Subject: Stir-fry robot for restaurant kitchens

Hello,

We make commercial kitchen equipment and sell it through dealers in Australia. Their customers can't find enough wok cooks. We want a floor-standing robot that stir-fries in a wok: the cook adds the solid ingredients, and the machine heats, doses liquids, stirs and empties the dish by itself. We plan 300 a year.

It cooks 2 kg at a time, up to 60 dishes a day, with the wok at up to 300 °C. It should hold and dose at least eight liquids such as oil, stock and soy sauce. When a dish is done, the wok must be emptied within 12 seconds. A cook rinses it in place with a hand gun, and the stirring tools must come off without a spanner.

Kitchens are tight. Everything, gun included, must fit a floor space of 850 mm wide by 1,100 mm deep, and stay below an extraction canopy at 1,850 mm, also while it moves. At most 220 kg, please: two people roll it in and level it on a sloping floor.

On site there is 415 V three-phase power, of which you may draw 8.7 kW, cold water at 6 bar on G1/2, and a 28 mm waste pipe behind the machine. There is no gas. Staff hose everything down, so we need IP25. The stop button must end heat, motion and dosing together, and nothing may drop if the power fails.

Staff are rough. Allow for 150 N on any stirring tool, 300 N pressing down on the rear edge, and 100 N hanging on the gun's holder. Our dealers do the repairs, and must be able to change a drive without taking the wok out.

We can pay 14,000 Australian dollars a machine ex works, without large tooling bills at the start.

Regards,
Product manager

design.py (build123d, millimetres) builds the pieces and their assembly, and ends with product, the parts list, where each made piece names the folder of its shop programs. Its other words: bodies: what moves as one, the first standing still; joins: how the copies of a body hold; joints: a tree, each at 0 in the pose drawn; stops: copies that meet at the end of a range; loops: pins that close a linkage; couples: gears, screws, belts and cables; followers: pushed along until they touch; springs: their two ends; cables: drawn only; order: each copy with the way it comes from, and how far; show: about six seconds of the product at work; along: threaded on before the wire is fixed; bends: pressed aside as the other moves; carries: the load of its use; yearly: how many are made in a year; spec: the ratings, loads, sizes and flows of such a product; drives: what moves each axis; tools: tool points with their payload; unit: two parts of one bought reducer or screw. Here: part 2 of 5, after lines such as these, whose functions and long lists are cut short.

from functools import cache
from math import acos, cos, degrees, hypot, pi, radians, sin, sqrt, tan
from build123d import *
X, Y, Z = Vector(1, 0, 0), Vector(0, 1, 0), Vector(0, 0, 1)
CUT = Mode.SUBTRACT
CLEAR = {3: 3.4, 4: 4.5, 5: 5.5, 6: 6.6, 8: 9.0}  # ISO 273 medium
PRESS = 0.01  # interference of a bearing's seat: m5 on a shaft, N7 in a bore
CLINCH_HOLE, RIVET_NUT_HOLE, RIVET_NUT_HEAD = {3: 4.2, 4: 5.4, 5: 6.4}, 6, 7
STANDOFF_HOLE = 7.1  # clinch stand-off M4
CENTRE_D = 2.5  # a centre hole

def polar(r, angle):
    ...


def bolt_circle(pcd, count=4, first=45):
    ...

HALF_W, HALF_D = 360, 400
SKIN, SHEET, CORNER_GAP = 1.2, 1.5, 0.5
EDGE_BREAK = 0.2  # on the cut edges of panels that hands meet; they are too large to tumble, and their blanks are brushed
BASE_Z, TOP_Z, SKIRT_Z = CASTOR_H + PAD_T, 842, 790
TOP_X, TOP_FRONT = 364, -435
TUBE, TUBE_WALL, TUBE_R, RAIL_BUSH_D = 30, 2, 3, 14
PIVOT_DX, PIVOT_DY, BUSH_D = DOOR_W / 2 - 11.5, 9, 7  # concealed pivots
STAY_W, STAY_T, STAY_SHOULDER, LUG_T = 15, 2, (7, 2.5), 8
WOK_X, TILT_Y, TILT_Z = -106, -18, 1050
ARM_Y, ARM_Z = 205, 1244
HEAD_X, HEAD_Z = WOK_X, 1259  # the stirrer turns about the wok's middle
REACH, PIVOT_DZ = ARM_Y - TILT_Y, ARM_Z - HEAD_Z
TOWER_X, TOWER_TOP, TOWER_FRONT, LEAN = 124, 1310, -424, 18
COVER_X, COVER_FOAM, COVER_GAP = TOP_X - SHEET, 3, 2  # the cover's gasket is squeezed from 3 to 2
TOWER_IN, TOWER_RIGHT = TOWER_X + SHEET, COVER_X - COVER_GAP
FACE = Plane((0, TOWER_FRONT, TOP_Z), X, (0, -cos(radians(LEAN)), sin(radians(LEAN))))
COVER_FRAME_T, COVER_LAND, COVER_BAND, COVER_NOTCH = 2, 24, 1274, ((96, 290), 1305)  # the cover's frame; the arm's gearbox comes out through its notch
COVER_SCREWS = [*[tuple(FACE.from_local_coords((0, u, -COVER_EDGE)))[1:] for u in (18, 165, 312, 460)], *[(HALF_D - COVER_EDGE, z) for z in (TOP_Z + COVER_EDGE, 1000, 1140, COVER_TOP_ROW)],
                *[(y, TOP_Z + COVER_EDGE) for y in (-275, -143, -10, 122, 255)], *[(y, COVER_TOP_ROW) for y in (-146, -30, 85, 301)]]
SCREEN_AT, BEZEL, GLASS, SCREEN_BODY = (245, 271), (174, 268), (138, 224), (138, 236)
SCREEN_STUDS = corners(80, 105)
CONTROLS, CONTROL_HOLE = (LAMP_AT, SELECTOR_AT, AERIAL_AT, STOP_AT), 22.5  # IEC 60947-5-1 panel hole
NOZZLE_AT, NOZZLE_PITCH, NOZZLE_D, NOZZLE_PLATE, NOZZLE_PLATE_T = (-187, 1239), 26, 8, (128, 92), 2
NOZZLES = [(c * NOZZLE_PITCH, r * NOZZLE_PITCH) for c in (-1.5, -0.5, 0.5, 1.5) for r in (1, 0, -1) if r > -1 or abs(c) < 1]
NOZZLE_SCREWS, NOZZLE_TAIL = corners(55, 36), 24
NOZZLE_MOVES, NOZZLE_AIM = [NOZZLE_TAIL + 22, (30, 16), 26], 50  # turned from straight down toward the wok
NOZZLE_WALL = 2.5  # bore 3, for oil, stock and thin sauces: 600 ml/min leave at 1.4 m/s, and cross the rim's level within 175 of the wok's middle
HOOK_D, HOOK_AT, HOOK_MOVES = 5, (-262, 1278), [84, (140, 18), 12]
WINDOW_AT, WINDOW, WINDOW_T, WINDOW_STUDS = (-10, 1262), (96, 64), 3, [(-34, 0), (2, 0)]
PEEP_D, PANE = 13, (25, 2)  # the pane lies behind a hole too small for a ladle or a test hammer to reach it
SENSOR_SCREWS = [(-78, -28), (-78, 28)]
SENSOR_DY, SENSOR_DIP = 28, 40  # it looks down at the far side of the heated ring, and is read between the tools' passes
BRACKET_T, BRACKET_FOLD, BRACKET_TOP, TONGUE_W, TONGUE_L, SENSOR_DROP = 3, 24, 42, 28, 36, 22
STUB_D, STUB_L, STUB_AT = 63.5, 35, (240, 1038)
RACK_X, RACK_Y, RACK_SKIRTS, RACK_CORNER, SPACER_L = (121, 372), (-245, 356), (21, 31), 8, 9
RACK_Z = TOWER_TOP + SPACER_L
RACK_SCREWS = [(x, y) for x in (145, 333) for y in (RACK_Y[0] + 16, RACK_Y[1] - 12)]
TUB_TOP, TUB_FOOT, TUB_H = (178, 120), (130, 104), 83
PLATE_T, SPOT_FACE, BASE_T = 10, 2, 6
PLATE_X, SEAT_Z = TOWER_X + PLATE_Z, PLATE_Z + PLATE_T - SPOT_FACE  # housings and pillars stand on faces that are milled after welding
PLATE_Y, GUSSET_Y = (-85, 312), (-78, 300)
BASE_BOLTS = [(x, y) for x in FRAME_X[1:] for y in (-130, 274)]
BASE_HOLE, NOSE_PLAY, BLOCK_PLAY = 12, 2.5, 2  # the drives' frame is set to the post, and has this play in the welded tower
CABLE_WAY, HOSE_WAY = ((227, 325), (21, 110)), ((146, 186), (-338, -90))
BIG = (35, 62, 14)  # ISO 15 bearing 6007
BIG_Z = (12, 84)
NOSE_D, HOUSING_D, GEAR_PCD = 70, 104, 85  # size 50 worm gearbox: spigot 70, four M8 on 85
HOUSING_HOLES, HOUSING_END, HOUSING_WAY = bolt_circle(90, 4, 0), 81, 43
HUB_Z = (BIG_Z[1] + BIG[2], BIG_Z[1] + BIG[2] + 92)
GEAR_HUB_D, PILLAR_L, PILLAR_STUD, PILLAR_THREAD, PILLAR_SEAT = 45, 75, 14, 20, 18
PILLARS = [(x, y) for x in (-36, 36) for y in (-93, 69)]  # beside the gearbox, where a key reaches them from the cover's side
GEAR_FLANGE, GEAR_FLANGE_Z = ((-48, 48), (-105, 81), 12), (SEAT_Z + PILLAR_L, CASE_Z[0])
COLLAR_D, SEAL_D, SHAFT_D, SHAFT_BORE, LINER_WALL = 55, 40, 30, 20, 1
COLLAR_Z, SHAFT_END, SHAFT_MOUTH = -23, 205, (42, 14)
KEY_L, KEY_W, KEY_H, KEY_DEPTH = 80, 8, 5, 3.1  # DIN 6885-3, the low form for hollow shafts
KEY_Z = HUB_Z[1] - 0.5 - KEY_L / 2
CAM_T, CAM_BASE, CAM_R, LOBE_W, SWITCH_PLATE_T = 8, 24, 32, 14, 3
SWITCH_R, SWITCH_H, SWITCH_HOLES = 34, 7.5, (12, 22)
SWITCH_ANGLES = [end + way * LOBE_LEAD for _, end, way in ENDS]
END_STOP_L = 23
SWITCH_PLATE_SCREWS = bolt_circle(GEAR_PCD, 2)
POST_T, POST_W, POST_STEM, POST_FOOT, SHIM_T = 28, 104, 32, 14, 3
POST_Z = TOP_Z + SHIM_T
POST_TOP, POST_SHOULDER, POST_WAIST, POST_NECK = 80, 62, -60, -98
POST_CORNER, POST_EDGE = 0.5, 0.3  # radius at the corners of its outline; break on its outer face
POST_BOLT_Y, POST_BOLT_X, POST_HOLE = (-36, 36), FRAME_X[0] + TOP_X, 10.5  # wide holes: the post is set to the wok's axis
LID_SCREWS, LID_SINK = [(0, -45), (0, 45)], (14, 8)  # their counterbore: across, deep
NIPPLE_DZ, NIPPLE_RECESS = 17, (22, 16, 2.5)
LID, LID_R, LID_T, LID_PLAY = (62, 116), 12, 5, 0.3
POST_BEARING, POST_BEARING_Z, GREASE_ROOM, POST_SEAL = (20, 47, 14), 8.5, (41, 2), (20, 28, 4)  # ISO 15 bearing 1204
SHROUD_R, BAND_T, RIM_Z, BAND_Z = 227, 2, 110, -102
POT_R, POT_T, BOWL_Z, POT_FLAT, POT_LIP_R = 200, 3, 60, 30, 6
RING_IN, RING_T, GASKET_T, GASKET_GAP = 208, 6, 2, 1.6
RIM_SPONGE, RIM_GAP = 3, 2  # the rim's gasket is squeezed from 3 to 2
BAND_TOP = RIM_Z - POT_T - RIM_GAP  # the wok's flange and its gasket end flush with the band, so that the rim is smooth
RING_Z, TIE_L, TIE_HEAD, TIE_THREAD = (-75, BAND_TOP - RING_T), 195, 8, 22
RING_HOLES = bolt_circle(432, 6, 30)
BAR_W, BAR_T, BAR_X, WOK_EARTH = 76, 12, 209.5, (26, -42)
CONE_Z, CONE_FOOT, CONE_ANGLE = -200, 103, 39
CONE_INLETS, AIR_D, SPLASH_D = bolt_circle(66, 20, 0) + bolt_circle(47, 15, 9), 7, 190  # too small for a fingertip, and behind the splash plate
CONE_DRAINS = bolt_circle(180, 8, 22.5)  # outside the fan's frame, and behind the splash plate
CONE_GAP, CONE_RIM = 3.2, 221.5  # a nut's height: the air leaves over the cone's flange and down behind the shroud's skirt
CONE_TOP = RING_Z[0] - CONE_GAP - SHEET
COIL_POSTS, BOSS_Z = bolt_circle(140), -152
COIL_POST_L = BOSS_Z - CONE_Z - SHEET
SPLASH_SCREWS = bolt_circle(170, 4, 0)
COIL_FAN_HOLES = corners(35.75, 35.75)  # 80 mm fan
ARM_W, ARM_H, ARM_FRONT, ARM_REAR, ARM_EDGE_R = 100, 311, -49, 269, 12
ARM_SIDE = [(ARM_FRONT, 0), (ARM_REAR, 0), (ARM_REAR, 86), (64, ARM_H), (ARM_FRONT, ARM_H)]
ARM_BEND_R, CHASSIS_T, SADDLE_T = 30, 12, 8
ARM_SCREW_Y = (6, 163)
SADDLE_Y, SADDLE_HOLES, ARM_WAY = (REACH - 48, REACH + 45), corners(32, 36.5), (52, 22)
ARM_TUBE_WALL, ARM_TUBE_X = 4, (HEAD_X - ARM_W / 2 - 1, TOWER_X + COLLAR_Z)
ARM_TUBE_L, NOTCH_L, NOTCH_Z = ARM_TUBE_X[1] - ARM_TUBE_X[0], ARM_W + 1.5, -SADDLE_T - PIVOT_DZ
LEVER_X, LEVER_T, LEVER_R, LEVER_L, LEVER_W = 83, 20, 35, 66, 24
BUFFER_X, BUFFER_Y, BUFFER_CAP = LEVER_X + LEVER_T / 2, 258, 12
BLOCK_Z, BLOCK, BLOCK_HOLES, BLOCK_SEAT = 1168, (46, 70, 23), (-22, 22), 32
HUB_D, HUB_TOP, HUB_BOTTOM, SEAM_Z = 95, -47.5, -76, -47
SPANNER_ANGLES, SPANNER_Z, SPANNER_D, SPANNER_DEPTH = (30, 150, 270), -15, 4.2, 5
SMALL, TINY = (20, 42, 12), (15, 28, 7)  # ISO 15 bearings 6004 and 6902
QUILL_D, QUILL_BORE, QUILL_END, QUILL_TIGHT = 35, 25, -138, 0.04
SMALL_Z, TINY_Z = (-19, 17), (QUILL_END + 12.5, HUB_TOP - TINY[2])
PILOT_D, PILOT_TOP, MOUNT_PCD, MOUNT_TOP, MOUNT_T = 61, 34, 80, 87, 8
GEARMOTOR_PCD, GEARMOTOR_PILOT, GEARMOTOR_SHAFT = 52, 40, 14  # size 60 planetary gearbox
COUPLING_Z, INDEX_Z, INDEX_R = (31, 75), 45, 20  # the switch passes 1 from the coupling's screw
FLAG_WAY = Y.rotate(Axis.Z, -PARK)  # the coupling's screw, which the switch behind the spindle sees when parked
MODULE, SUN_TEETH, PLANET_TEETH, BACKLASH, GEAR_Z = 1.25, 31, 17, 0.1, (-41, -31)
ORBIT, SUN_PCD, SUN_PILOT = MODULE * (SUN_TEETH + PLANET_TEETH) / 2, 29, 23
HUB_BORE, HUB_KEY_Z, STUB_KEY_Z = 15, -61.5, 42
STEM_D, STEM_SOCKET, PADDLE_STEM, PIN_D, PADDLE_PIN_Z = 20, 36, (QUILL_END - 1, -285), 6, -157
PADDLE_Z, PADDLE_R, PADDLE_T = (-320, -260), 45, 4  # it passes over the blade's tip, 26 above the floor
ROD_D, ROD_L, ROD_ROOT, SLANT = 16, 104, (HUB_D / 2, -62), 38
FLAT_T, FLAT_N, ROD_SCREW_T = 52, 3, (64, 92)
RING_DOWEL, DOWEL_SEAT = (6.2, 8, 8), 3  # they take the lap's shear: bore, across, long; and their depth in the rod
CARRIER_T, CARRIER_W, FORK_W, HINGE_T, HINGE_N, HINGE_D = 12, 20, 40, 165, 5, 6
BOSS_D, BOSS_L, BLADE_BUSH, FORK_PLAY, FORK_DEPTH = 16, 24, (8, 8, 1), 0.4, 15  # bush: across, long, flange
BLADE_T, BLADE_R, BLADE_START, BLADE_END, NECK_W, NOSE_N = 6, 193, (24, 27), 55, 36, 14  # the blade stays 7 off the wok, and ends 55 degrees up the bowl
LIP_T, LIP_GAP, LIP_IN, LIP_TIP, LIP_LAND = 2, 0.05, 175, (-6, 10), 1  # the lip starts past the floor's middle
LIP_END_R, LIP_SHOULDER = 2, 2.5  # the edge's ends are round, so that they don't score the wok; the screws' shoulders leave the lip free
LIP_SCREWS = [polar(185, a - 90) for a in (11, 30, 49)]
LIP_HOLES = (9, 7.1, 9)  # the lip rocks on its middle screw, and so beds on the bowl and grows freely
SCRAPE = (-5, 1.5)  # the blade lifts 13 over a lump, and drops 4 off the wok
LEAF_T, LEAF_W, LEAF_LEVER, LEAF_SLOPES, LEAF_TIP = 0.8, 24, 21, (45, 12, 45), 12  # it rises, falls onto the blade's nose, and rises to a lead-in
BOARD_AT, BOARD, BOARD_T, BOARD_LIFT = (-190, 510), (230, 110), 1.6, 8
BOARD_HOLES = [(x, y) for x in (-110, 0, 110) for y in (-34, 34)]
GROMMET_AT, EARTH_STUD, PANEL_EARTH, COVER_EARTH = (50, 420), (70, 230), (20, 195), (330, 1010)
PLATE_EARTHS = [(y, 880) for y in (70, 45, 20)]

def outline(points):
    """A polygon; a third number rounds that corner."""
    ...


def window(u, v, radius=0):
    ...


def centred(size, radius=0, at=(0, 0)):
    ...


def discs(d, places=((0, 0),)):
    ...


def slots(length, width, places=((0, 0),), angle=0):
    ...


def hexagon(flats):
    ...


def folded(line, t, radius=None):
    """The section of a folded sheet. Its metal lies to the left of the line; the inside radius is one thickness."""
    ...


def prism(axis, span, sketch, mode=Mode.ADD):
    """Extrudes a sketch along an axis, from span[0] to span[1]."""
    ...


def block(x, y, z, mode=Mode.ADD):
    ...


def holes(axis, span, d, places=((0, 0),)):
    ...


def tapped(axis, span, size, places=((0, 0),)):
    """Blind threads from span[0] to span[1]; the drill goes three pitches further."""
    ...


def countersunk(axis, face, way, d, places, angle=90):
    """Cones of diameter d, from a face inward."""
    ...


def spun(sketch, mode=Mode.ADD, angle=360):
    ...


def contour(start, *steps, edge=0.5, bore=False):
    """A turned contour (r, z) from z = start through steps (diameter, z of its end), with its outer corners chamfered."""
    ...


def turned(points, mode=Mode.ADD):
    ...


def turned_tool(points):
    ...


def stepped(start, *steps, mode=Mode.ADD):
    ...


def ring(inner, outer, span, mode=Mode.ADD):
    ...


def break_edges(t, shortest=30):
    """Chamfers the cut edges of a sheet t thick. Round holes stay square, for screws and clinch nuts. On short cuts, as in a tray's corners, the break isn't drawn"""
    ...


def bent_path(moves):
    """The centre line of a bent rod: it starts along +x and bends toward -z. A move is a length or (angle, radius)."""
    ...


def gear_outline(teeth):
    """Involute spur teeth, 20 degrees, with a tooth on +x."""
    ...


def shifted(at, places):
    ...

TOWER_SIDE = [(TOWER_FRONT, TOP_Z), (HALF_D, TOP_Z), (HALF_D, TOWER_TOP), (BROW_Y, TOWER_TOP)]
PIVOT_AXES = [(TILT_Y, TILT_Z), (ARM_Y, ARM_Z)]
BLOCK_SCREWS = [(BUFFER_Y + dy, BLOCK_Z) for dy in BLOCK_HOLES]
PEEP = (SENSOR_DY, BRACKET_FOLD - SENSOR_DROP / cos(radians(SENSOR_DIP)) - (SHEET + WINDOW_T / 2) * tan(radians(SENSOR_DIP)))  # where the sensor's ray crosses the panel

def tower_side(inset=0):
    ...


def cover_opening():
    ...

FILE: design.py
def make_tower_wrap():
    foot = FACE.from_local_coords((0, 0.5, 0))
    with BuildPart() as wrap:
        prism("X", (TOWER_IN, TOWER_RIGHT), folded([*TOWER_SIDE[1:], (foot.Y, foot.Z)], SHEET))
        holes("Z", (TOWER_TOP - SHEET, TOWER_TOP), CLINCH_HOLE[5], RACK_SCREWS)
        for dz, length in ((-18, 40), (-9, 53), (0, 56), (9, 53), (18, 40)):  # finger guard in the air stub
            prism("Y", (HALF_D - SHEET, HALF_D), slots(length, 6, [(STUB_AT[0], STUB_AT[1] + dz)]), CUT)
        with BuildSketch(FACE):
            with Locations(SCREEN_AT):
                RectangleRounded(SCREEN_BODY[0] + 2, SCREEN_BODY[1] + 2, 2)
            with Locations(*shifted(SCREEN_AT, SCREEN_STUDS)):
                Circle(CLEAR[4] / 2)
            with Locations(*CONTROLS):
                Circle(CONTROL_HOLE / 2)
        extrude(amount=-SHEET, mode=CUT)
    return wrap.part


def make_cover_frame():
    """Welded all round into the wrap and onto the worktop: an upstand below, and a land for the gasket on every side"""
    wall = (TOWER_RIGHT - COVER_FRAME_T, TOWER_RIGHT)
    with BuildPart() as frame:
        prism("X", wall, tower_side(SHEET))
        prism("X", wall, cover_opening(), CUT)
        holes("X", wall, STANDOFF_HOLE, COVER_SCREWS)
    return frame.part


def make_cover_gasket():
    wall = (TOWER_RIGHT, TOWER_RIGHT + COVER_FOAM)
    with BuildPart() as gasket:
        prism("X", wall, tower_side())
        prism("X", wall, cover_opening(), CUT)
        holes("X", wall, STANDOFF_HOLE + 0.4, COVER_SCREWS)
    return gasket.part


def make_tower_cover(brushed=True):
    """Screwed home on stand-offs, which set the gasket's squeeze; it drops out from under the rack's edge"""
    wall = (COVER_X, TOP_X)
    with BuildPart() as cover:
        prism("X", wall, tower_side())
        holes("X", wall, CLEAR[4], COVER_SCREWS)
        holes("X", wall, 4, [COVER_EARTH])
        if brushed:
            break_edges(SHEET)
    return cover.part


def make_air_stub():
    with BuildPart() as stub:
        ring(STUB_D - 2 * SHEET, STUB_D, (0, STUB_L))
    return stub.part


def make_rack(brushed=True):
    top, bend = RACK_Z + SHEET, 2 * SHEET
    with BuildPart() as rack:
        prism("Y", RACK_Y, folded([(RACK_X[1], top - RACK_SKIRTS[1]), (RACK_X[1], top), (RACK_X[0], top), (RACK_X[0], top - RACK_SKIRTS[0])], SHEET))
        fillet([edge for edge in edges().filter_by(Axis.X) if edge.center().Z < top - RACK_SKIRTS[0] + 1], RACK_CORNER)
        if brushed:
            break_edges(SHEET)
        prism("X", (RACK_X[0] + 5, RACK_X[1] - 32), folded([(RACK_Y[0] - bend, top + 11), (RACK_Y[0] - bend, RACK_Z), (RACK_Y[1] + bend, RACK_Z), (RACK_Y[1] + bend, top + 11)], SHEET))
        holes("Z", (RACK_Z, top), CLEAR[5], RACK_SCREWS)
        if brushed:
            chamfer(edges().filter_by(Axis.X).group_by(Axis.Z)[-1], EDGE_BREAK)  # the lips
    return rack.part


def make_tub_clip():
    half = TUB_FOOT[1] / 2 + 2.5
    with BuildPart() as clip:
        prism("X", (-48, 48), folded([(-half - 5, 14), (-half, 0), (half, 0), (half + 5, 14)], SHEET))
    return clip.part


SPACER_OUT, SPACER_IN = contour(0, (14, SPACER_L), edge=0.3), contour(0, (CLEAR[6], SPACER_L), edge=0, bore=True)


def make_spacer():
    with BuildPart() as spacer:
        turned(SPACER_OUT)
        turned(SPACER_IN, CUT)
    return spacer.part


def make_nozzle_plate():
    with BuildPart() as plate:
        with BuildSketch():
            RectangleRounded(*NOZZLE_PLATE, 3)
            with Locations(*NOZZLES):
                Circle(NOZZLE_D / 2 + 0.1, mode=CUT)
            with Locations(*NOZZLE_SCREWS):
                Circle(CLEAR[4] / 2, mode=CUT)
        extrude(amount=NOZZLE_PLATE_T)
    return plate.part


def make_nozzle():
    with BuildPart() as nozzle:
        with BuildSketch(Plane.YZ):
            Circle(NOZZLE_D / 2)
            Circle(NOZZLE_D / 2 - NOZZLE_WALL, mode=CUT)
        sweep(path=bent_path(NOZZLE_MOVES))
    return nozzle.part


def on_tongue(s):
    """A place on the underside of the sensor bracket's tongue; its z points away from the wok."""
    down, out = polar(s, SENSOR_DIP)
    return Plane((SENSOR_DY, BRACKET_FOLD - down, out), X, (0, *polar(1, 90 - SENSOR_DIP)))


def make_sensor_bracket():
    """Origin on the wall, in the middle of the window: x is the machine's y, y the height"""
    (leg, low), tip = SENSOR_SCREWS[0], on_tongue(TONGUE_L).origin
    left, right, strip = leg - 7, SENSOR_DY + TONGUE_W / 2, BRACKET_FOLD + 5
    with BuildPart() as bracket:
        prism("Z", (0, BRACKET_T), outline([(left, low - 7, 3), (leg + 7, low - 7, 3), (leg + 7, strip, 5), (right, strip), (right, BRACKET_TOP), (left, BRACKET_TOP, 3)]))
        prism("X", (right - TONGUE_W, right), folded([(tip.Y, tip.Z), (BRACKET_FOLD, 0), (BRACKET_TOP, 0)], BRACKET_T))
        extrude(on_tongue(SENSOR_DROP) * discs(12.3), BRACKET_T, mode=CUT)
        holes("Z", (0, BRACKET_T), 3, SENSOR_SCREWS)
    return bracket.part


def make_sensor_panel():
    """The dark panel in the tower's wall; it carries the pane and guards it."""
    with BuildPart() as panel:
        prism("Z", (0, WINDOW_T), centred(WINDOW, 2))
        holes("Z", (0, WINDOW_T), PEEP_D, [PEEP])
        holes("Z", (0, WINDOW_T), 4, WINDOW_STUDS)
    return panel.part


def make_hook():
    with BuildPart() as hook:
        with BuildSketch(Plane.YZ):
            Circle(HOOK_D / 2)
        sweep(path=bent_path(HOOK_MOVES))
    return hook.part


def make_buffer_block():
    """Origin on the tower's wall; the block stands out toward -x."""
    length, width, high = BLOCK
    with BuildPart() as holder:
        block((-length, 0), (-width / 2, width / 2), (-high / 2, high / 2))
        holes("Z", (-high, high), 20, [(BUFFER_X - TOWER_X, 0)])  # M20 x 1.5
        holes("X", (-length, 0), CLEAR[6], [(y, 0) for y in BLOCK_HOLES])
        holes("X", (-length, -BLOCK_SEAT), 11, [(y, 0) for y in BLOCK_HOLES])
    return holder.part


# ---- Pivot drives


def make_base_plate():
    left, step, right = PLATE_X - 5, HOSE_WAY[0][1] + 6, TOWER_RIGHT - 5
    front, rear = BASE_BOLTS[0][1] - 18, PLATE_Y[1] + 8
    with BuildPart() as base:
        prism("Z", (0, BASE_T), outline([(left, PLATE_Y[0] - 4, 4), (step, PLATE_Y[0] - 4, 4), (step, front, 4), (right, front, 4), (right, rear, 4), (left, rear, 4)]))
        prism("Z", (0, BASE_T), window(*CABLE_WAY, 8), CUT)
        prism("Z", (0, BASE_T), window(CABLE_WAY[0], (135, 255), 8), CUT)
        holes("Z", (0, BASE_T), BASE_HOLE, BASE_BOLTS)
    return base.part


PLATE_OUTLINE = [(PLATE_Y[0], TOP_Z + BASE_T), (PLATE_Y[1], TOP_Z + BASE_T), (PLATE_Y[1], ARM_Z + 60, 20), (ARM_Y - 110, ARM_Z + 60, 15), (ARM_Y - 110, TILT_Z + 110, 30),
                 (PLATE_Y[0], TILT_Z + 110, 20)]
PLATE_WINDOW = ((TILT_Y + 110, PLATE_Y[1] - 60), (TOP_Z + 60, TILT_Z + 50), 25)
PLATE_BOLTS = [p for at in PIVOT_AXES for p in shifted(at, HOUSING_HOLES)]
PLATE_PILLARS = [*[(TILT_Y - x, TILT_Z - y) for x, y in PILLARS], *[(ARM_Y + y, ARM_Z - x) for x, y in PILLARS]]
HOUSING_SEAT = HOUSING_D + 2


def make_drive_plate():
    """Drawn flat: its x is the machine's y, and its y the height."""
    with BuildPart() as plate:
        prism("Z", (0, PLATE_T), outline(PLATE_OUTLINE))
        prism("Z", (0, PLATE_T), window(*PLATE_WINDOW), CUT)
        holes("Z", (0, PLATE_T), NOSE_D + 0.05, PIVOT_AXES)
        holes("Z", (PLATE_T - SPOT_FACE, PLATE_T), HOUSING_SEAT, PIVOT_AXES)
        holes("Z", (PLATE_T - SPOT_FACE, PLATE_T), PILLAR_SEAT, PLATE_PILLARS)
        holes("Z", (0, PLATE_T), 5, PLATE_EARTHS)
        holes("Z", (0, PLATE_T), 6, BLOCK_SCREWS + PLATE_BOLTS)
        holes("Z", (0, PLATE_T), 8, PLATE_PILLARS)
    return plate.part


def make_gusset():
    with BuildPart() as gusset:
        prism("Z", (0, BASE_T), outline([(10, 0), (170, 0), (170, 12), (12, 125), (0, 125), (0, 10)]))
    return gusset.part


HOUSING_OUT = contour(0, (NOSE_D, SEAT_Z), (HOUSING_D, HOUSING_END), (NOSE_D, HUB_Z[0]))
HOUSING_IN = contour(0, (BIG[1] - 2 * PRESS, BIG_Z[0] + BIG[2]), (55, BIG_Z[0] + BIG[2] + 2), (HOUSING_WAY, BIG_Z[1] - 2), (55, BIG_Z[1]), (BIG[1] - 2 * PRESS, HUB_Z[0]), bore=True)


def make_bearing_housing():
    """Its narrow middle holds the spacer within 0.5 of the axis, until the shaft comes."""
    with BuildPart() as housing:
        turned(HOUSING_OUT)
        turned(HOUSING_IN, CUT)
        holes("Z", (SEAT_Z, HOUSING_END), CLEAR[6], HOUSING_HOLES)
    return housing.part


def make_gearbox_flange():
    """Stays on the gearbox, and comes off the pillars with it; its bore centres the gearbox's spigot on the housing's tail."""
    span = (0, GEAR_FLANGE_Z[1] - GEAR_FLANGE_Z[0])
    with BuildPart() as flange:
        prism("Z", span, window(*GEAR_FLANGE))
        holes("Z", span, NOSE_D + 0.05)
        holes("Z", span, CLEAR[8], bolt_circle(GEAR_PCD) + PILLARS)
    return flange.part


SLEEVE_SPAN = (BIG_Z[0] + BIG[2], BIG_Z[1])
BEARING_SPACER_OUT, BEARING_SPACER_IN = contour(SLEEVE_SPAN[0], (42, SLEEVE_SPAN[1])), contour(SLEEVE_SPAN[0], (BIG[0] + 0.2, SLEEVE_SPAN[1]), bore=True)


def make_bearing_spacer():
    with BuildPart() as spacer:
        turned(BEARING_SPACER_OUT)
        turned(BEARING_SPACER_IN, CUT)
    return spacer.part


SHAFT_OUT = contour(COLLAR_Z, (COLLAR_D, -1), (SEAL_D, BIG_Z[0]), (BIG[0], HUB_Z[0] - 0.5), (SHAFT_D, SHAFT_END), edge=1)

SHAFT_IN = contour(COLLAR_Z, (SHAFT_MOUTH[0], COLLAR_Z + SHAFT_MOUTH[1]), (SHAFT_BORE, SHAFT_END), edge=1, bore=True)
SHAFT_RELIEF = (SHAFT_D - 2.2, (HUB_Z[1] + 2.5, HUB_Z[1] + 5.5))  # behind the M30 x 1.5 thread
KEYSEAT = (KEY_Z - KEY_L / 2, SHAFT_END + KEY_W)  # open at the end, for the cam's tab


def make_pivot_shaft():
    with BuildPart() as shaft:
        turned(SHAFT_OUT)
        turned(SHAFT_IN, CUT)
        ring(SHAFT_RELIEF[0], SHAFT_D + 2, SHAFT_RELIEF[1], CUT)
        prism("Y", (SHAFT_D / 2 - KEY_DEPTH, SHAFT_D), slots(KEYSEAT[1] - KEYSEAT[0], KEY_W, [(0, sum(KEYSEAT) / 2)], 90), CUT)
    return shaft.part


def make_cam():
    """One lobe trips the switches, and the other meets the end stops; a tab in the keyseat keeps its zero."""
    with BuildPart() as cam:
        with BuildSketch():
            Circle(CAM_BASE)
            RectangleRounded(2 * CAM_R, LOBE_W, 1.5)
            Circle(SHAFT_D / 2 + 0.15, mode=CUT)
            add(window((0.1 - KEY_W / 2, KEY_W / 2 - 0.1), (SHAFT_D / 2 - KEY_DEPTH + 0.3, SHAFT_D / 2 + 1)))
        extrude(amount=CAM_T)
    return cam.part


def make_end_stop():
    with BuildPart() as stop:
        prism("Z", (0, END_STOP_L), centred((CAM_T, CAM_T)))
    return stop.part


def make_switch_plate():
    with BuildPart() as plate:
        prism("Z", (0, SWITCH_PLATE_T), window((-52, 66), (-66, 60), 12))
        holes("Z", (0, SWITCH_PLATE_T), 2 * SWITCH_R - 1)  # no metal in front of the switches
        holes("Z", (0, SWITCH_PLATE_T), CLEAR[8], SWITCH_PLATE_SCREWS)
        holes("Z", (0, SWITCH_PLATE_T), 3, [polar(SWITCH_R + r, a) for a in SWITCH_ANGLES for r in SWITCH_HOLES])
    return plate.part


# ---- Post: origin on the tilt axis, in its outer face

POST_FLOOR = POST_Z - TILT_Z
POST_RIGHT = [(POST_W / 2, POST_FLOOR), (POST_W / 2, POST_FLOOR + POST_FOOT), (POST_STEM / 2, POST_FLOOR + POST_FOOT, 8.5), (POST_STEM / 2, POST_NECK, 8.5),
              (POST_W / 2, POST_WAIST), (POST_W / 2, POST_SHOULDER)]


def post_outline():
    with BuildSketch() as shape:
        with BuildLine():
            Polyline(*[(-p[0], p[1]) for p in POST_RIGHT[::-1]], *[p[:2] for p in POST_RIGHT])
            ThreePointArc(POST_RIGHT[-1], (0, POST_TOP), (-POST_W / 2, POST_SHOULDER))
        make_face()
        fillet([v for v in vertices() if abs(abs(v.X) - POST_STEM / 2) < 0.01], POST_RIGHT[2][2])
        fillet([v for v in vertices() if abs(abs(v.X) - POST_W / 2) < 0.01], POST_CORNER)
    return shape.sketch


def make_post():
    """Drawn lying: x is the machine's y, y the height, z toward the wok."""
    with BuildPart() as post:
        prism("Z", (0, POST_T), post_outline())
        prism("Z", (POST_T - LID_T, POST_T), centred(LID, LID_R), CUT)
        holes("Z", (POST_BEARING_Z, POST_T), POST_BEARING[1] - PRESS)
        holes("Z", (POST_BEARING_Z - GREASE_ROOM[1], POST_T), GREASE_ROOM[0])
        holes("Z", (0, POST_T), CLEAR[6], LID_SCREWS)
        holes("Z", (0, LID_SINK[1]), LID_SINK[0], LID_SCREWS)
        prism("Z", (0, NIPPLE_RECESS[2]), slots(*NIPPLE_RECESS[:2], [(0, NIPPLE_DZ)], 90), CUT)
        holes("Z", (0, POST_BEARING_Z), 6, [(0, NIPPLE_DZ)])
        holes("Y", (POST_FLOOR, POST_FLOOR + POST_FOOT), POST_HOLE, [(x, POST_BOLT_X) for x in POST_BOLT_Y])
        chamfer(faces().sort_by(Axis.Z)[0].edges(), POST_EDGE)
    return post.part


def make_bearing_lid():
    """Shuts the post's bearing in, and carries its seal"""
    with BuildPart() as lid:
        prism("Z", (0, LID_T), centred([side - 2 * LID_PLAY for side in LID], LID_R - LID_PLAY))
        holes("Z", (0, LID_T), POST_SEAL[1])
        holes("Z", (0, LID_T), 6, LID_SCREWS)
    return lid.part


def make_post_shim():
    """Cut from sheet of 1 to 5, and picked so that the post slides onto the stub; drawn at 3."""
    with BuildPart() as shim:
        prism("Z", (0, SHIM_T), window((2 - POST_BOLT_X, 12), (-69, 69), 3))
        holes("Z", (0, SHIM_T), CLEAR[8], [(0, y) for y in POST_BOLT_Y])
    return shim.part


# ---- Wok

SEAM, BAND_HOLES = 0.5, (COLLAR_D + 0.6, 27)


def make_shroud():
    with BuildPart() as band:
        ring(2 * (SHROUD_R - BAND_T), 2 * SHROUD_R, (BAND_Z, BAND_TOP))
        block((-SEAM / 2, SEAM / 2), (0, SHROUD_R + 1), (BAND_Z, BAND_TOP), CUT)
        break_edges(BAND_T)
        holes("X", (0, SHROUD_R + 1), BAND_HOLES[0])
        holes("X", (-SHROUD_R - 1, 0), BAND_HOLES[1])
    return band.part


def make_shroud_ring():
    with BuildPart() as hoop:
        with BuildSketch():
            Circle(SHROUD_R - BAND_T - 0.1)
            Circle(RING_IN, mode=CUT)
            with Locations(*RING_HOLES):
                Circle(CLEAR[4] / 2, mode=CUT)
        extrude(amount=RING_T)
    return hoop.part


def make_trunnion_bar():
    with BuildPart() as bar:
        prism("Z", (0, BAR_T), window((-BAR_W / 2, BAR_W / 2), (RING_Z[0] + RING_T, RING_Z[1])))
        holes("Z", (0, BAR_T), COLLAR_D + 0.4)
        holes("Z", (0, BAR_T), 5, [WOK_EARTH])
    return bar.part


STUB_START = TOWER_X + COLLAR_Z - WOK_X
STUB_SEAT, STUB_FLOAT, STUB_JOURNAL = WOK_X + TOP_X - POST_T, 2.5, 19.97  # it slides in its bearing as the hot shroud grows, by 0.8 at most
STUB_OUT = contour(STUB_START, (COLLAR_D, BAR_X + BAR_T), (26, STUB_SEAT - STUB_FLOAT), (STUB_JOURNAL, STUB_SEAT + 19.5), edge=1)


def make_trunnion_stub():
    """Its journal is cut after welding, in line with the pivot shaft"""
    with BuildPart() as stub:
        turned(STUB_OUT)
    return stub.part


POT_FLOOR = BOWL_Z - sqrt(POT_R**2 - POT_FLAT**2)


def wok_section():
    outer, lip = POT_R + POT_T, POT_LIP_R + POT_T
    flat = sqrt(outer**2 - (BOWL_Z - POT_FLOOR + POT_T) ** 2)
    with BuildSketch() as section:
        with BuildLine():
            for foot, r, z, top, bend in ((POT_FLAT, POT_R, POT_FLOOR, RIM_Z, lip), (flat, outer, POT_FLOOR - POT_T, RIM_Z - POT_T, POT_LIP_R)):
                Line((0, z), (foot, z))
                RadiusArc((foot, z), (r, BOWL_Z), -r)
                FilletPolyline((r, BOWL_Z), (r, top), (SHROUD_R, top), radius=bend)
            Line((0, POT_FLOOR), (0, POT_FLOOR - POT_T))
            Line((SHROUD_R, RIM_Z), (SHROUD_R, RIM_Z - POT_T))
        make_face()
    return section.sketch


def make_wok():
    with BuildPart() as wok:
        spun(wok_section())
        chamfer(edges().filter_by(GeomType.CIRCLE).group_by(SortBy.RADIUS)[-1], EDGE_BREAK)
    return wok.part


def make_wok_tie():
    """Welded under the wok's flange by its head, which sets the gasket's squeeze; its nuts lie behind the shroud's skirt"""
    with BuildPart() as tie:
        prism("X", (0, RIM_GAP), discs(TIE_HEAD))
        prism("X", (0, TIE_L), discs(4))
    return tie.part


def make_rim_gasket():
    with BuildPart() as gasket:
        ring(2 * (POT_R + POT_T + POT_LIP_R), 2 * SHROUD_R, (0, RIM_SPONGE))
        holes("Z", (0, RIM_SPONGE), TIE_HEAD + 0.2, RING_HOLES)
    return gasket.part


def cone_radius(z):
    return CONE_FOOT + (z - CONE_Z) * tan(radians(CONE_ANGLE))


CONE_BEND = 5
CONE_LINE = [(0, CONE_Z), (CONE_FOOT, CONE_Z), (cone_radius(CONE_TOP), CONE_TOP), (CONE_RIM, CONE_TOP)]


def make_cone():
    """What spray gets in runs down its wall, clear of the coil, and out through the drain holes round the fan."""
    floor = (CONE_Z, CONE_Z + SHEET)
    with BuildPart() as cone:
        spun(folded(CONE_LINE, SHEET, CONE_BEND))
        holes("Z", (CONE_TOP, CONE_TOP + SHEET), CLEAR[4], RING_HOLES)
        holes("Z", floor, CLEAR[5], COIL_POSTS)
        holes("Z", floor, CLEAR[4], COIL_FAN_HOLES)
        holes("Z", floor, CLINCH_HOLE[5], SPLASH_SCREWS)
        holes("Z", floor, AIR_D, CONE_INLETS + CONE_DRAINS)
    return cone.part


SPLASH_Z = CONE_Z - SPACER_L - SHEET


def make_splash_plate():
    with BuildPart() as plate:
        prism("Z", (0, SHEET), discs(SPLASH_D))
        holes("Z", (0, SHEET), CLEAR[5], SPLASH_SCREWS)
    return plate.part


COIL_POST_OUT, COIL_POST_THREAD = contour(0, (12, COIL_POST_L)), 12


def make_coil_post():
    with BuildPart() as post:
        turned(COIL_POST_OUT)
        tapped("Z", (0, COIL_POST_THREAD), 5)
        tapped("Z", (COIL_POST_L, COIL_POST_L - COIL_POST_THREAD), 5)
    return post.part


# ---- Arm


def make_arm_tube():
    with BuildPart() as tube:
        ring(COLLAR_D - 2 * ARM_TUBE_WALL, COLLAR_D, (0, ARM_TUBE_L))
        block((-COLLAR_D, COLLAR_D), (NOTCH_Z, COLLAR_D), (0, NOTCH_L), CUT)  # seat for the saddle
    return tube.part


CLOSER_T = 2


def make_tube_closer():
    """Shuts the tube's bore above the saddle"""
    with BuildPart() as closer:
        with BuildSketch():
            Circle(COLLAR_D / 2 - ARM_TUBE_WALL - 0.1)
            add(window((-COLLAR_D, COLLAR_D), (-COLLAR_D, NOTCH_Z)), mode=CUT)
        extrude(amount=CLOSER_T)
    return closer.part


CAP_OUT = contour(0, (COLLAR_D + 2, 4), edge=0.8)


def make_tube_cap():
    with BuildPart() as cap:
        turned(CAP_OUT)
    return cap.part


def make_saddle():
    with BuildPart() as saddle:
        prism("Z", (0, SADDLE_T), window([ARM_TUBE_X[0] - HEAD_X + x for x in (0, NOTCH_L)], (SADDLE_Y[0] - REACH, SADDLE_Y[1] - REACH), 2))
        prism("Z", (0, SADDLE_T), slots(*ARM_WAY), CUT)
        holes("Z", (0, SADDLE_T), 6, SADDLE_HOLES)
    return saddle.part


def make_stop_lever():
    with BuildPart() as lever:
        with BuildSketch():
            Circle(LEVER_R)
            add(outline([(0, 0), (0, LEVER_L, 3), (-LEVER_W / 2, LEVER_L, 5), (-LEVER_W, LEVER_W)]))
            Circle(COLLAR_D / 2 + 0.15, mode=CUT)
        extrude(amount=LEVER_T)
    return lever.part


CHASSIS_X, CHASSIS_Y = ARM_W / 2 - SKIN - 0.05, (ARM_FRONT + SKIN + 0.3, ARM_REAR - SKIN - 0.3)
CHASSIS_OUTLINE = [(-CHASSIS_X, CHASSIS_Y[0], ARM_EDGE_R), (CHASSIS_X, CHASSIS_Y[0], ARM_EDGE_R), (CHASSIS_X, CHASSIS_Y[1], 2), (-CHASSIS_X, CHASSIS_Y[1], 2)]
CHASSIS_POCKET, CHASSIS_FLOOR, ARM_THREAD = ((-32, 32), (56, 168), 10), 4, 8


def make_arm_chassis():
    with BuildPart() as chassis:
        prism("Z", (0, CHASSIS_T), outline(CHASSIS_OUTLINE))
        prism("Z", (CHASSIS_FLOOR, CHASSIS_T), window(*CHASSIS_POCKET), CUT)
        prism("Z", (0, CHASSIS_T), slots(*ARM_WAY, [(0, REACH)]), CUT)
        holes("Z", (0, CHASSIS_T), PILOT_D + 0.05)
        holes("Z", (0, CHASSIS_T), CLEAR[6], bolt_circle(MOUNT_PCD) + shifted((0, REACH), SADDLE_HOLES))
        for s in (-1, 1):
            tapped("X", (s * CHASSIS_X, s * (CHASSIS_X - ARM_THREAD)), 4, [(y, CHASSIS_T / 2) for y in ARM_SCREW_Y])
    return chassis.part


def make_arm_cover(brushed=True):
    """Has no vents, as it stands in the steam: the stirrer motor's 15 W of loss and its brake's 6 W leave through mount, chassis and cover."""
    half = ARM_W / 2
    with BuildPart() as cover:
        prism("Z", (0, ARM_H), folded([(-half, ARM_REAR), (-half, ARM_FRONT), (half, ARM_FRONT), (half, ARM_REAR)], SKIN, ARM_EDGE_R - SKIN))
        prism("X", (-half, half), outline([(*p, ARM_BEND_R if k in (2, 3) else 0) for k, p in enumerate(ARM_SIDE)]), Mode.INTERSECT)
        holes("X", (-half, half), CLEAR[4], [(y, CHASSIS_T / 2) for y in ARM_SCREW_Y])
        if brushed:
            break_edges(SKIN)
    return cover.part


def make_arm_back():
    half, front, corner = ARM_W / 2 - SKIN, ARM_FRONT + SKIN, ARM_EDGE_R - SKIN
    with BuildPart() as back:
        prism("X", (-half, half), folded(ARM_SIDE[1:], SKIN, ARM_BEND_R - SKIN))
        prism("Z", (0, ARM_H), outline([(-half, front, corner), (half, front, corner), (half, ARM_REAR), (-half, ARM_REAR)]), Mode.INTERSECT)
    return back.part


# ---- Stirrer head

SEAL_SEAT = (HUB_D - 5, SEAM_Z + 2)
HEAD_OUT = contour(SEAM_Z, SEAL_SEAT, (HUB_D, 0), (PILOT_D, PILOT_TOP), edge=0.3)
HEAD_IN = contour(SEAM_Z, (86, GEAR_Z[1]), (SUN_PILOT + 0.05, SMALL_Z[0] - 1), (37, SMALL_Z[0]), (SMALL[1] - PRESS, PILOT_TOP), edge=0.3, bore=True)
SPANNER_HOLES = [Plane((*polar(HUB_D / 2, a), SPANNER_Z), z_dir=(*polar(-1, a), 0)) for a in SPANNER_ANGLES]
CIRCLIP_GROOVE, HEAD_THREAD = (44.5, (SMALL_Z[1] + SMALL[2], SMALL_Z[1] + SMALL[2] + 1.85)), 12  # DIN 472, 42


def make_spindle_housing():
    """The tools' load turns with the spindle, so the outer rings are the pressed ones, and the spindle slides into the inner rings."""
    with BuildPart() as housing:
        turned(HEAD_OUT)
        turned(HEAD_IN, CUT)
        ring(SMALL[1] - 1, *CIRCLIP_GROOVE, CUT)
        tapped("Z", (0, -HEAD_THREAD), 6, bolt_circle(MOUNT_PCD))
        holes("Z", (GEAR_Z[1], SMALL_Z[0] - 1), 3, bolt_circle(SUN_PCD))
        with Locations(*SPANNER_HOLES):  # for a pin spanner
            add(turned_tool([(0, -1), (SPANNER_D / 2, -1), (SPANNER_D / 2, SPANNER_DEPTH), (0, SPANNER_DEPTH + 0.3 * SPANNER_D)]), mode=CUT)
    return housing.part


MOUNT_OUT = contour(CHASSIS_T, (92, CHASSIS_T + MOUNT_T), (69, MOUNT_TOP))
MOUNT_IN = contour(CHASSIS_T, (PILOT_D + 0.05, MOUNT_TOP - MOUNT_T), (GEARMOTOR_PILOT + 0.05, MOUNT_TOP), bore=True)


def make_motor_mount():
    with BuildPart() as mount:
        turned(MOUNT_OUT)
        turned(MOUNT_IN, CUT)
        holes("Z", (CHASSIS_T, CHASSIS_T + MOUNT_T), CLEAR[6], bolt_circle(MOUNT_PCD))
        holes("Z", (MOUNT_TOP - MOUNT_T, MOUNT_TOP), CLEAR[5], bolt_circle(GEARMOTOR_PCD))
        holes("Y", (0, 40), 8, [(0, INDEX_Z)])  # M8 x 1
    return mount.part


SPINDLE_END, SPINDLE_THREAD, SPINDLE_COLLAR, GRIND = HUB_BOTTOM + 0.5, 13, 25, 0.15
SPINDLE_OUT = contour(SPINDLE_END, (HUB_BORE - 0.02, HUB_TOP), (SMALL[0], SMALL_Z[0] + SMALL[2]), (SPINDLE_COLLAR, SMALL_Z[1]), (SMALL[0], COUPLING_Z[0]), (GEARMOTOR_SHAFT - 0.02, STUB_KEY_Z + 11.5), edge=0.4)
SPINDLE_KEYS = [(HUB_BORE, HUB_KEY_Z, 25), (GEARMOTOR_SHAFT, STUB_KEY_Z, 18)]  # DIN 6885, 5 x 5


def make_spindle():
    with BuildPart() as spindle:
        turned(SPINDLE_OUT)
        tapped("Z", (SPINDLE_END, SPINDLE_END + SPINDLE_THREAD), 5)
        for d, z, length in SPINDLE_KEYS:
            prism("X", (d / 2 - 3, d), slots(length, 5, [(0, z)], 90), CUT)
    return spindle.part


COUPLING_OUT, COUPLING_IN = contour(COUPLING_Z[0], (28, COUPLING_Z[1])), contour(COUPLING_Z[0], (GEARMOTOR_SHAFT, COUPLING_Z[1]), bore=True)
KEYWAY = 2.3  # DIN 6885: depth in the hub for a 5 x 5 key


def make_coupling():
    with BuildPart() as coupling:
        turned(COUPLING_OUT)
        turned(COUPLING_IN, CUT)
        block((0, GEARMOTOR_SHAFT / 2 + KEYWAY), (-2.5, 2.5), COUPLING_Z, CUT)
        extrude(Plane(Z * INDEX_Z, z_dir=FLAG_WAY) * discs(5), 20, mode=CUT)
    return coupling.part


SUN_OUT = contour(GEAR_Z[0], (MODULE * (SUN_TEETH + 2), GEAR_Z[1]), (SUN_PILOT, GEAR_Z[1] + 3), edge=0.3)
SUN_IN = contour(GEAR_Z[0], (SMALL[0] + 0.4, GEAR_Z[1] + 3), edge=0.3, bore=True)


def make_sun_gear():
    with BuildPart() as sun:
        prism("Z", GEAR_Z, gear_outline(SUN_TEETH))
        prism("Z", (GEAR_Z[1], GEAR_Z[1] + 3), discs(SUN_PILOT))
        turned(SUN_OUT, Mode.INTERSECT)
        turned(SUN_IN, CUT)
        holes("Z", GEAR_Z, CLEAR[3], bolt_circle(SUN_PCD))
    return sun.part


PLANET_Z = (GEAR_Z[0] - 0.5, GEAR_Z[1] - 0.5)
PLANET_OUT = contour(PADDLE_STEM[0] - STEM_SOCKET + 2, (TINY[0] - 0.1, PADDLE_STEM[0]), (TINY[0], TINY_Z[1]), (TINY[0] + PRESS, HUB_TOP), (17.5, PLANET_Z[0]), (MODULE * (PLANET_TEETH + 2), PLANET_Z[1]))
PLANET_GROOVE, PLANET_PIN_HOLE = (14.3, (TINY_Z[0] - 1.1, TINY_Z[0])), PIN_D + 0.2  # groove DIN 471, 15


def make_planet_shaft():
    """Pressed into the upper bearing; the lower one, 71 away, slides on"""
    with BuildPart() as planet:
        prism("Z", PLANET_Z, gear_outline(PLANET_TEETH))
        prism("Z", (PLANET_OUT[0][1], PLANET_Z[0]), discs(18))
        turned(PLANET_OUT, Mode.INTERSECT)
        ring(PLANET_GROOVE[0], TINY[0] + 1, PLANET_GROOVE[1], CUT)
        countersunk("Z", PLANET_OUT[0][1], Z, CENTRE_D, [(0, 0)])
        holes("Y", (-10, 10), PLANET_PIN_HOLE, [(0, PADDLE_PIN_Z)])
    return planet.part


QUILL_OUT = contour(QUILL_END, (QUILL_D, HUB_BOTTOM), (TINY[1] - PRESS + QUILL_TIGHT, TINY_Z[1]))
QUILL_IN = contour(QUILL_END, (TINY[1] - PRESS, TINY_Z[0] + TINY[2]), (QUILL_BORE, TINY_Z[1]), edge=0.3, bore=True)


def make_planet_quill():
    """Carries the planet's lower bearing and its seal; the upper bearing stands on its end."""
    with BuildPart() as quill:
        turned(QUILL_OUT)
        turned(QUILL_IN, CUT)
    return quill.part


HUB_OUT = [(HUB_D / 2 - 3, HUB_BOTTOM), (HUB_D / 2, HUB_BOTTOM + 3), (HUB_D / 2, HUB_TOP - 0.3), (HUB_D / 2 - 0.3, HUB_TOP)]
HUB_IN = contour(HUB_BOTTOM, (HUB_BORE, HUB_TOP), edge=0.3, bore=True)


def make_stirrer_hub():
    with BuildPart() as hub:
        turned(HUB_OUT)
        turned(HUB_IN, CUT)
        block((0, HUB_BORE / 2 + KEYWAY), (-2.5, 2.5), (HUB_BOTTOM, HUB_TOP), CUT)
        holes("Z", (HUB_BOTTOM, HUB_TOP), TINY[1] - PRESS, [(-ORBIT, 0)])
    return hub.part


STEM_FLOOR = PADDLE_STEM[0] - STEM_SOCKET
RINSE_D, RINSE_Z = 5, STEM_FLOOR - 3


def make_paddle_stem():
    """Solid; its socket lies far above the food, and is rinsed through a cross hole"""
    with BuildPart() as stem:
        prism("Z", PADDLE_STEM, discs(STEM_D))
        spun(outline([(0, STEM_FLOOR - 0.3 * TINY[0]), (TINY[0] / 2, STEM_FLOOR), (TINY[0] / 2, PADDLE_STEM[0] - 0.5), (TINY[0] / 2 + 0.5, PADDLE_STEM[0]), (0, PADDLE_STEM[0])]), CUT)
        holes("Y", (-STEM_D, STEM_D), PIN_D, [(0, PADDLE_PIN_Z)])
        holes("Y", (-STEM_D, STEM_D), RINSE_D, [(0, RINSE_Z)])
    return stem.part


def make_paddle():
    (low, high), notch = PADDLE_Z, STEM_D / 2 + 0.1
    right = [(14, low, 25), (PADDLE_R, low + 16, 8), (PADDLE_R, high, 8), (notch, high), (notch, PADDLE_STEM[1])]
    with BuildPart() as paddle:
        prism("Z", (0, PADDLE_T), outline(right + [(-p[0], *p[1:]) for p in right[::-1]]))
        holes("Z", (0, PADDLE_T), 16, [(s * 28, high - 20) for s in (-1, 1)])
    return paddle.part


def make_stirrer_rod():
    """Its z is t and its x is n; the mitred end is welded to the hub."""
    with BuildPart() as rod:
        prism("Z", (-ROD_D, ROD_L), discs(ROD_D))
        split(bisect_by=Plane((0, 0, 0), z_dir=(cos(radians(SLANT)), 0, sin(radians(SLANT)))))
        block((FLAT_N, ROD_D), (-ROD_D, ROD_D), (FLAT_T, ROD_L), CUT)
        holes("X", (-ROD_D, ROD_D), 6, [(0, t) for t in ROD_SCREW_T])
        holes("X", (FLAT_N - DOWEL_SEAT, FLAT_N), RING_DOWEL[1], [(0, t) for t in ROD_SCREW_T])
    return rod.part


CARRIER_N = (HINGE_N - CARRIER_T / 2, HINGE_N + CARRIER_T / 2)
FORK_GAP, LAP_END, DOWEL_DEPTH = BOSS_L + 2 * BLADE_BUSH[2] + FORK_PLAY, ROD_L + 0.5, RING_DOWEL[2] - DOWEL_SEAT + 0.5
CARRIER_SIDE = [(FLAT_T + 0.5, CARRIER_W / 2, 4), (LAP_END + 2, CARRIER_W / 2, 10), (HINGE_T - 26, FORK_W / 2, 10), (HINGE_T + 8, FORK_W / 2, 2), (HINGE_T + 8, FORK_GAP / 2, 1),
                (HINGE_T - FORK_DEPTH, FORK_GAP / 2, 2)]
CARRIER_OUTLINE = CARRIER_SIDE + [(t, -y, radius) for t, y, radius in CARRIER_SIDE[::-1]]


def make_blade_carrier():
    """A fork, doweled and bolted onto the rod's flat; with its pin drawn, the blade comes off and all lies open for washing. Its x is t and its z is n"""
    with BuildPart() as carrier:
        prism("Z", CARRIER_N, outline(CARRIER_OUTLINE))
        block((0, LAP_END), (-FORK_W, FORK_W), (CARRIER_N[0], FLAT_N), CUT)
        holes("Z", CARRIER_N, CLEAR[6], [(t, 0) for t in ROD_SCREW_T])
        holes("Z", (FLAT_N, FLAT_N + DOWEL_DEPTH), RING_DOWEL[1] + 0.05, [(t, 0) for t in ROD_SCREW_T])
        holes("Y", (-FORK_W, FORK_W), HINGE_D, [(HINGE_T, HINGE_N)])
    return carrier.part


def leaf_line():
    """The underside of the scraper's spring, along t and n. Its knee bears on the blade's nose."""
    rise, fall, tip = map(radians, LEAF_SLOPES)
    foot = (ROD_SCREW_T[1] + 10, CARRIER_N[1])
    knee = (HINGE_T - LEAF_LEVER, HINGE_N + NOSE_N - 5 * LEAF_T * (cos((tip - fall) / 2) / cos((tip + fall) / 2) - 1))
    run = (knee[1] - foot[1] + (knee[0] - foot[0]) * tan(fall)) / (tan(rise) + tan(fall))
    return [(FLAT_T + 2, foot[1]), foot, (foot[0] + run, foot[1] + run * tan(rise)), knee, (knee[0] + LEAF_TIP * cos(tip), knee[1] + LEAF_TIP * sin(tip))]


def make_scraper_spring():
    """A smooth leaf, clamped under the rod's screws"""
    with BuildPart() as spring:
        prism("Y", (-LEAF_W / 2, LEAF_W / 2), folded(leaf_line(), LEAF_T, 4 * LEAF_T))
        fillet([edge for edge in edges() if abs(edge.length - LEAF_T) < 0.01 and not FLAT_T + 3 < edge.center().X < HINGE_T - LEAF_LEVER + 4], 3)
        holes("Z", (CARRIER_N[1], CARRIER_N[1] + LEAF_T), CLEAR[6], [(t, 0) for t in ROD_SCREW_T])
    return spring.part


# The blade has its origin in the middle of the wok's bowl. Its hinge lies so far out that the whole edge lifts off together, and friction can't lock it.
BLADE_HINGE = Pos(ROD_ROOT[0], HEAD_Z + ROD_ROOT[1] - TILT_Z - BOWL_Z) * Rot(0, 0, SLANT - 90) * Pos(HINGE_T, HINGE_N)
BLADE_FLOOR = POT_FLOOR - BOWL_Z
LIP_R = sqrt(POT_R**2 - (BLADE_T / 2 + LIP_T) ** 2) - LIP_GAP  # the bowl's section in the lip's leading face


def blade_head():
    """About the hinge, along t and n: the nose carries the spring and stops the drop, and the heel stops the lift."""
    nose, heel, mouth, back = -28, -20, 2 - FORK_DEPTH, NECK_W / 2
    over, under = ((CARRIER_T / 2 + reach * sin(radians(angle))) / cos(radians(angle)) for reach, angle in ((-nose, SCRAPE[1]), (-heel, -SCRAPE[0])))
    return [(back, NOSE_N, NOSE_N), (nose, NOSE_N, 5), (nose, over), (mouth, over, 1.5), (mouth, -under, 1.5), (heel, -under), (heel, -back - 4, 8)]


def make_scraper_blade():
    """Backs the lip, and never touches the wok"""
    (start, high), right = BLADE_START, BLADE_R * sin(radians(BLADE_END))
    left = right - NECK_W
    head = [(*tuple((BLADE_HINGE * Pos(t, n)).position)[:2], *radius) for t, n, *radius in blade_head()]
    with BuildPart() as blade:
        with BuildSketch():
            add(outline([(right, BLADE_FLOOR), (right, head[0][1] - 30, 30), *head, (left, -122, 30), (70, -162, 120), (start, BLADE_FLOOR + high, 8), (start, BLADE_FLOOR)]))
            Circle(BLADE_R, mode=Mode.INTERSECT)
            with Locations(BLADE_HINGE):
                Circle(BOSS_D / 2 + 0.1, mode=CUT)
        extrude(amount=BLADE_T)
        holes("Z", (0, BLADE_T), 5, LIP_SCREWS)
    return blade.part


def lip_outline(end_radius=0):
    floor, (tip, high) = BLADE_FLOOR + LIP_GAP, LIP_TIP
    foot, knee, outer, inner = (sqrt(LIP_R**2 - floor**2), floor), polar(LIP_IN, 10 - 90), polar(LIP_R, BLADE_END - 90), polar(LIP_IN, BLADE_END - 90)
    with BuildSketch() as shape:
        with BuildLine():
            Polyline(knee, (tip, floor + high), (tip, floor), foot)
            RadiusArc(foot, outer, -LIP_R)
            Line(outer, inner)
            RadiusArc(inner, knee, LIP_IN)
        make_face()
        fillet([vertices().sort_by_distance((*corner, 0))[0] for corner in (inner, knee, (tip, floor + high))], 4)
        if end_radius:
            fillet([vertices().sort_by_distance((*corner, 0))[0] for corner in (outer, (tip, floor))], end_radius)
    return shape.sketch


def make_scraper_lip():
    """The wear part: it alone touches the wok, with the land at its leading face, z = 0"""
    with BuildPart() as lip:
        prism("Z", (0, LIP_T), lip_outline())
        chamfer([edge for edge in edges().group_by(Axis.Z)[-1] if edge.center().length > LIP_R - 3], LIP_T - LIP_LAND)
        prism("Z", (0, LIP_T), lip_outline(LIP_END_R), Mode.INTERSECT)
        for d, place in zip(LIP_HOLES, LIP_SCREWS):
            holes("Z", (0, LIP_T), d, [place])
    return lip.part


BOSS_OUT = contour(-BOSS_L / 2, (BOSS_D, BOSS_L / 2))

def make_blade_boss():
    with BuildPart() as boss:
        turned(BOSS_OUT)
        holes("Z", (-BOSS_L, BOSS_L), BLADE_BUSH[0])
    return boss.part


def make_controller_board():
    with BuildPart() as board:
        with BuildSketch():
            Rectangle(*BOARD)
            with Locations(*BOARD_HOLES):
                Circle(1.6, mode=CUT)
        extrude(amount=BOARD_T)
    return board.part


# ---- Standard parts


def shank(d, length):
    tip = min(0.12 * d, 0.6)
    return [(d / 2 - tip, -length), (d / 2, tip - length)]


@cache
def make_cap_screw(d, length):  # ISO 4762
    head, key = {3: (5.5, 2.5), 4: (7, 3), 5: (8.5, 4), 6: (10, 5), 8: (13, 6)}[d]
    with BuildPart() as screw:
        turned([*shank(d, length), (d / 2, 0), (head / 2, 0), (head / 2, 0.9 * d), (head / 2 - 0.09 * d, d)])
        prism("Z", (0.45 * d, d), hexagon(key), CUT)
    return screw.part


@cache
def make_button_screw(d, length):  # ISO 7380
    head, key = {3: (5.7, 2), 4: (7.6, 2.5), 5: (9.5, 3), 6: (10.5, 4), 8: (14, 5)}[d]
    high = 0.55 * d
    with BuildPart() as screw:
        turned([*shank(d, length), (d / 2, 0), (head / 2, 0), (head / 2, 0.15 * high), (0.45 * head, 0.4 * high), (0.34 * head, 0.75 * high), (0.22 * head, high)])
        prism("Z", (0.4 * high, high), hexagon(key), CUT)
    return screw.part


@cache
def make_hex_bolt(d, length):  # ISO 4017
    with BuildPart() as bolt:
        turned([*shank(d, length), (d / 2, 0)])
        prism("Z", (0, {6: 4, 8: 5.3}[d]), hexagon({6: 10, 8: 13}[d]))
    return bolt.part


def make_set_screw(d, length):  # ISO 4026
    with BuildPart() as screw:
        turned([*shank(d, length), (d / 2, 0)])
        prism("Z", (-2, 0), hexagon(d / 2), CUT)
    return screw.part


@cache
def make_nut(d, flats, high):
    with BuildPart() as nut:
        prism("Z", (0, high), hexagon(flats))
        holes("Z", (0, high), d)
    return nut.part


def make_pillar():
    with BuildPart() as pillar:
        turned([*shank(8, PILLAR_STUD), (4, 0)])
        prism("Z", (0, PILLAR_L), hexagon(13))
        tapped("Z", (PILLAR_L, PILLAR_L - PILLAR_THREAD), 8)
    return pillar.part


def make_knurled_screw():  # DIN 464, M5 x 10
    with BuildPart() as screw:
        turned([*shank(5, 10), (2.5, 0), (5, 0), (5, 7.5), (10, 7.5), (10, 11.5)])
    return screw.part


def make_grease_nipple():  # DIN 3405 A, M6
    with BuildPart() as nipple:
        turned([*shank(6, 5.5), (3, 0)])
        prism("Z", (0, 3), hexagon(7))
        countersunk("Z", 3, -Z, 5, [(0, 0)], 120)
        holes("Z", (0, 3), 2)
    return nipple.part


@cache
def make_clinch_nut(d):
    with BuildPart() as nut:
        stepped(-0.9, (CLINCH_HOLE[d], 0), ({4: 7.9, 5: 8.7}[d], 2))
        holes("Z", (-0.9, 2), d)
    return nut.part


def make_rivet_nut():
    """M4 with a small countersunk head, as set."""
    r = RIVET_NUT_HOLE / 2
    with BuildPart() as nut:
        turned([(r, -10), (r, -TUBE_WALL - 1.5), (r + 0.8, -TUBE_WALL - 1), (r + 0.8, -TUBE_WALL), (r, -TUBE_WALL), (r, r - RIVET_NUT_HEAD / 2), (RIVET_NUT_HEAD / 2, 0)])
        holes("Z", (-10, 0), 4)
    return nut.part


def make_clinch_stud(d, length):
    with BuildPart() as stud:
        turned([(d / 2, 0), *[(r, -z) for r, z in shank(d, length)[::-1]]])
    return stud.part


@cache
def make_ring(inner, outer, high):
    """Washers, stand-offs, seals and springs, as plain rings."""
    with BuildPart() as plain:
        ring(inner, outer, (0, high))
    return plain.part


@cache
def make_bearing_ring(size, outer):
    bore, d, width = size
    race = bore + 0.32 * (d - bore)
    with BuildPart() as half:
        if outer:
            ring(race + 0.1, d, (0.3, width - 0.3))
            ring(d - 0.32 * (d - bore), d, (0, width))
        else:
            ring(bore, race, (0, width))
    return half.part


@cache
def make_key(length, width, high):  # DIN 6885 A
    with BuildPart() as key:
        prism("Y", (0, high), slots(length, width, angle=90))
    return key.part


def make_ball_lock_pin(grip):
    """Its button lets the two balls sink in."""
    half = grip / 2
    with BuildPart() as pin:
        turned(contour(-half - 6, (PIN_D - 0.05, half), (9, half + 9), (16, half + 15), (5, half + 19)))
        with Locations(*[(s * 2.4, 0, -half - 1.2) for s in (-1, 1)]):
            Sphere(1)
    return pin.part


def make_shoulder_screw(high):  # DIN 923, M5
    d = STAY_SHOULDER[0]
    with BuildPart() as screw:
        turned([*shank(5, 7), (2.5, 0), (d / 2, 0), (d / 2, high), (5.5, high), (5.5, high + 2.7)])
        block((-0.6, 0.6), (-6, 6), (high + 1.4, high + 3), CUT)
    return screw.part


def make_blade_bush():
    d, length, flange = BLADE_BUSH
    with BuildPart() as bush:
        stepped(flange - length, (d, 0), (d + 4, flange))
        holes("Z", (-length, flange), HINGE_D + 0.06)
    return bush.part


def make_lock_nut():  # ISO 2982 KM6
    with BuildPart() as nut:
        ring(SHAFT_D, 45, (0, 7))
        with PolarLocations(22.5, 4):
            Box(4, 5, 20, mode=CUT)
    return nut.part


def make_circlip(inner, outer, high):  # DIN 471 and 472
    with BuildPart() as clip:
        ring(inner, outer, (0, high))
        block((0, outer), (-inner / 9, inner / 9), (0, high), CUT)
    return clip.part


def make_shaft_liner():
    """Keeps the twisting leads off the tilt shaft's bore and its edges; pushed in up to its flare, and held by its oversize"""
    start = COLLAR_Z + SHAFT_MOUTH[1]
    with BuildPart() as liner:
        stepped(start - LINER_WALL, (SHAFT_BORE + 6, start), (SHAFT_BORE + 0.08, SHAFT_END + LINER_WALL))
        turned(contour(start - LINER_WALL, (SHAFT_BORE - 2 * LINER_WALL, SHAFT_END + LINER_WALL), edge=0.6, bore=True), CUT)
    return liner.part


def make_door_bush():
    with BuildPart() as bush:
        turned([(5.5, -1), (5.5, 0), (BUSH_D / 2, 0), (BUSH_D / 2, SKIN + 0.05), (BUSH_D / 2 + 0.4, SKIN + 0.05), (BUSH_D / 2 - 0.2, 5)])
        holes("Z", (-1, 5), 5.2)
        block((-0.7, 0.7), (0, 6), (-1, 5), CUT)
    return bush.part
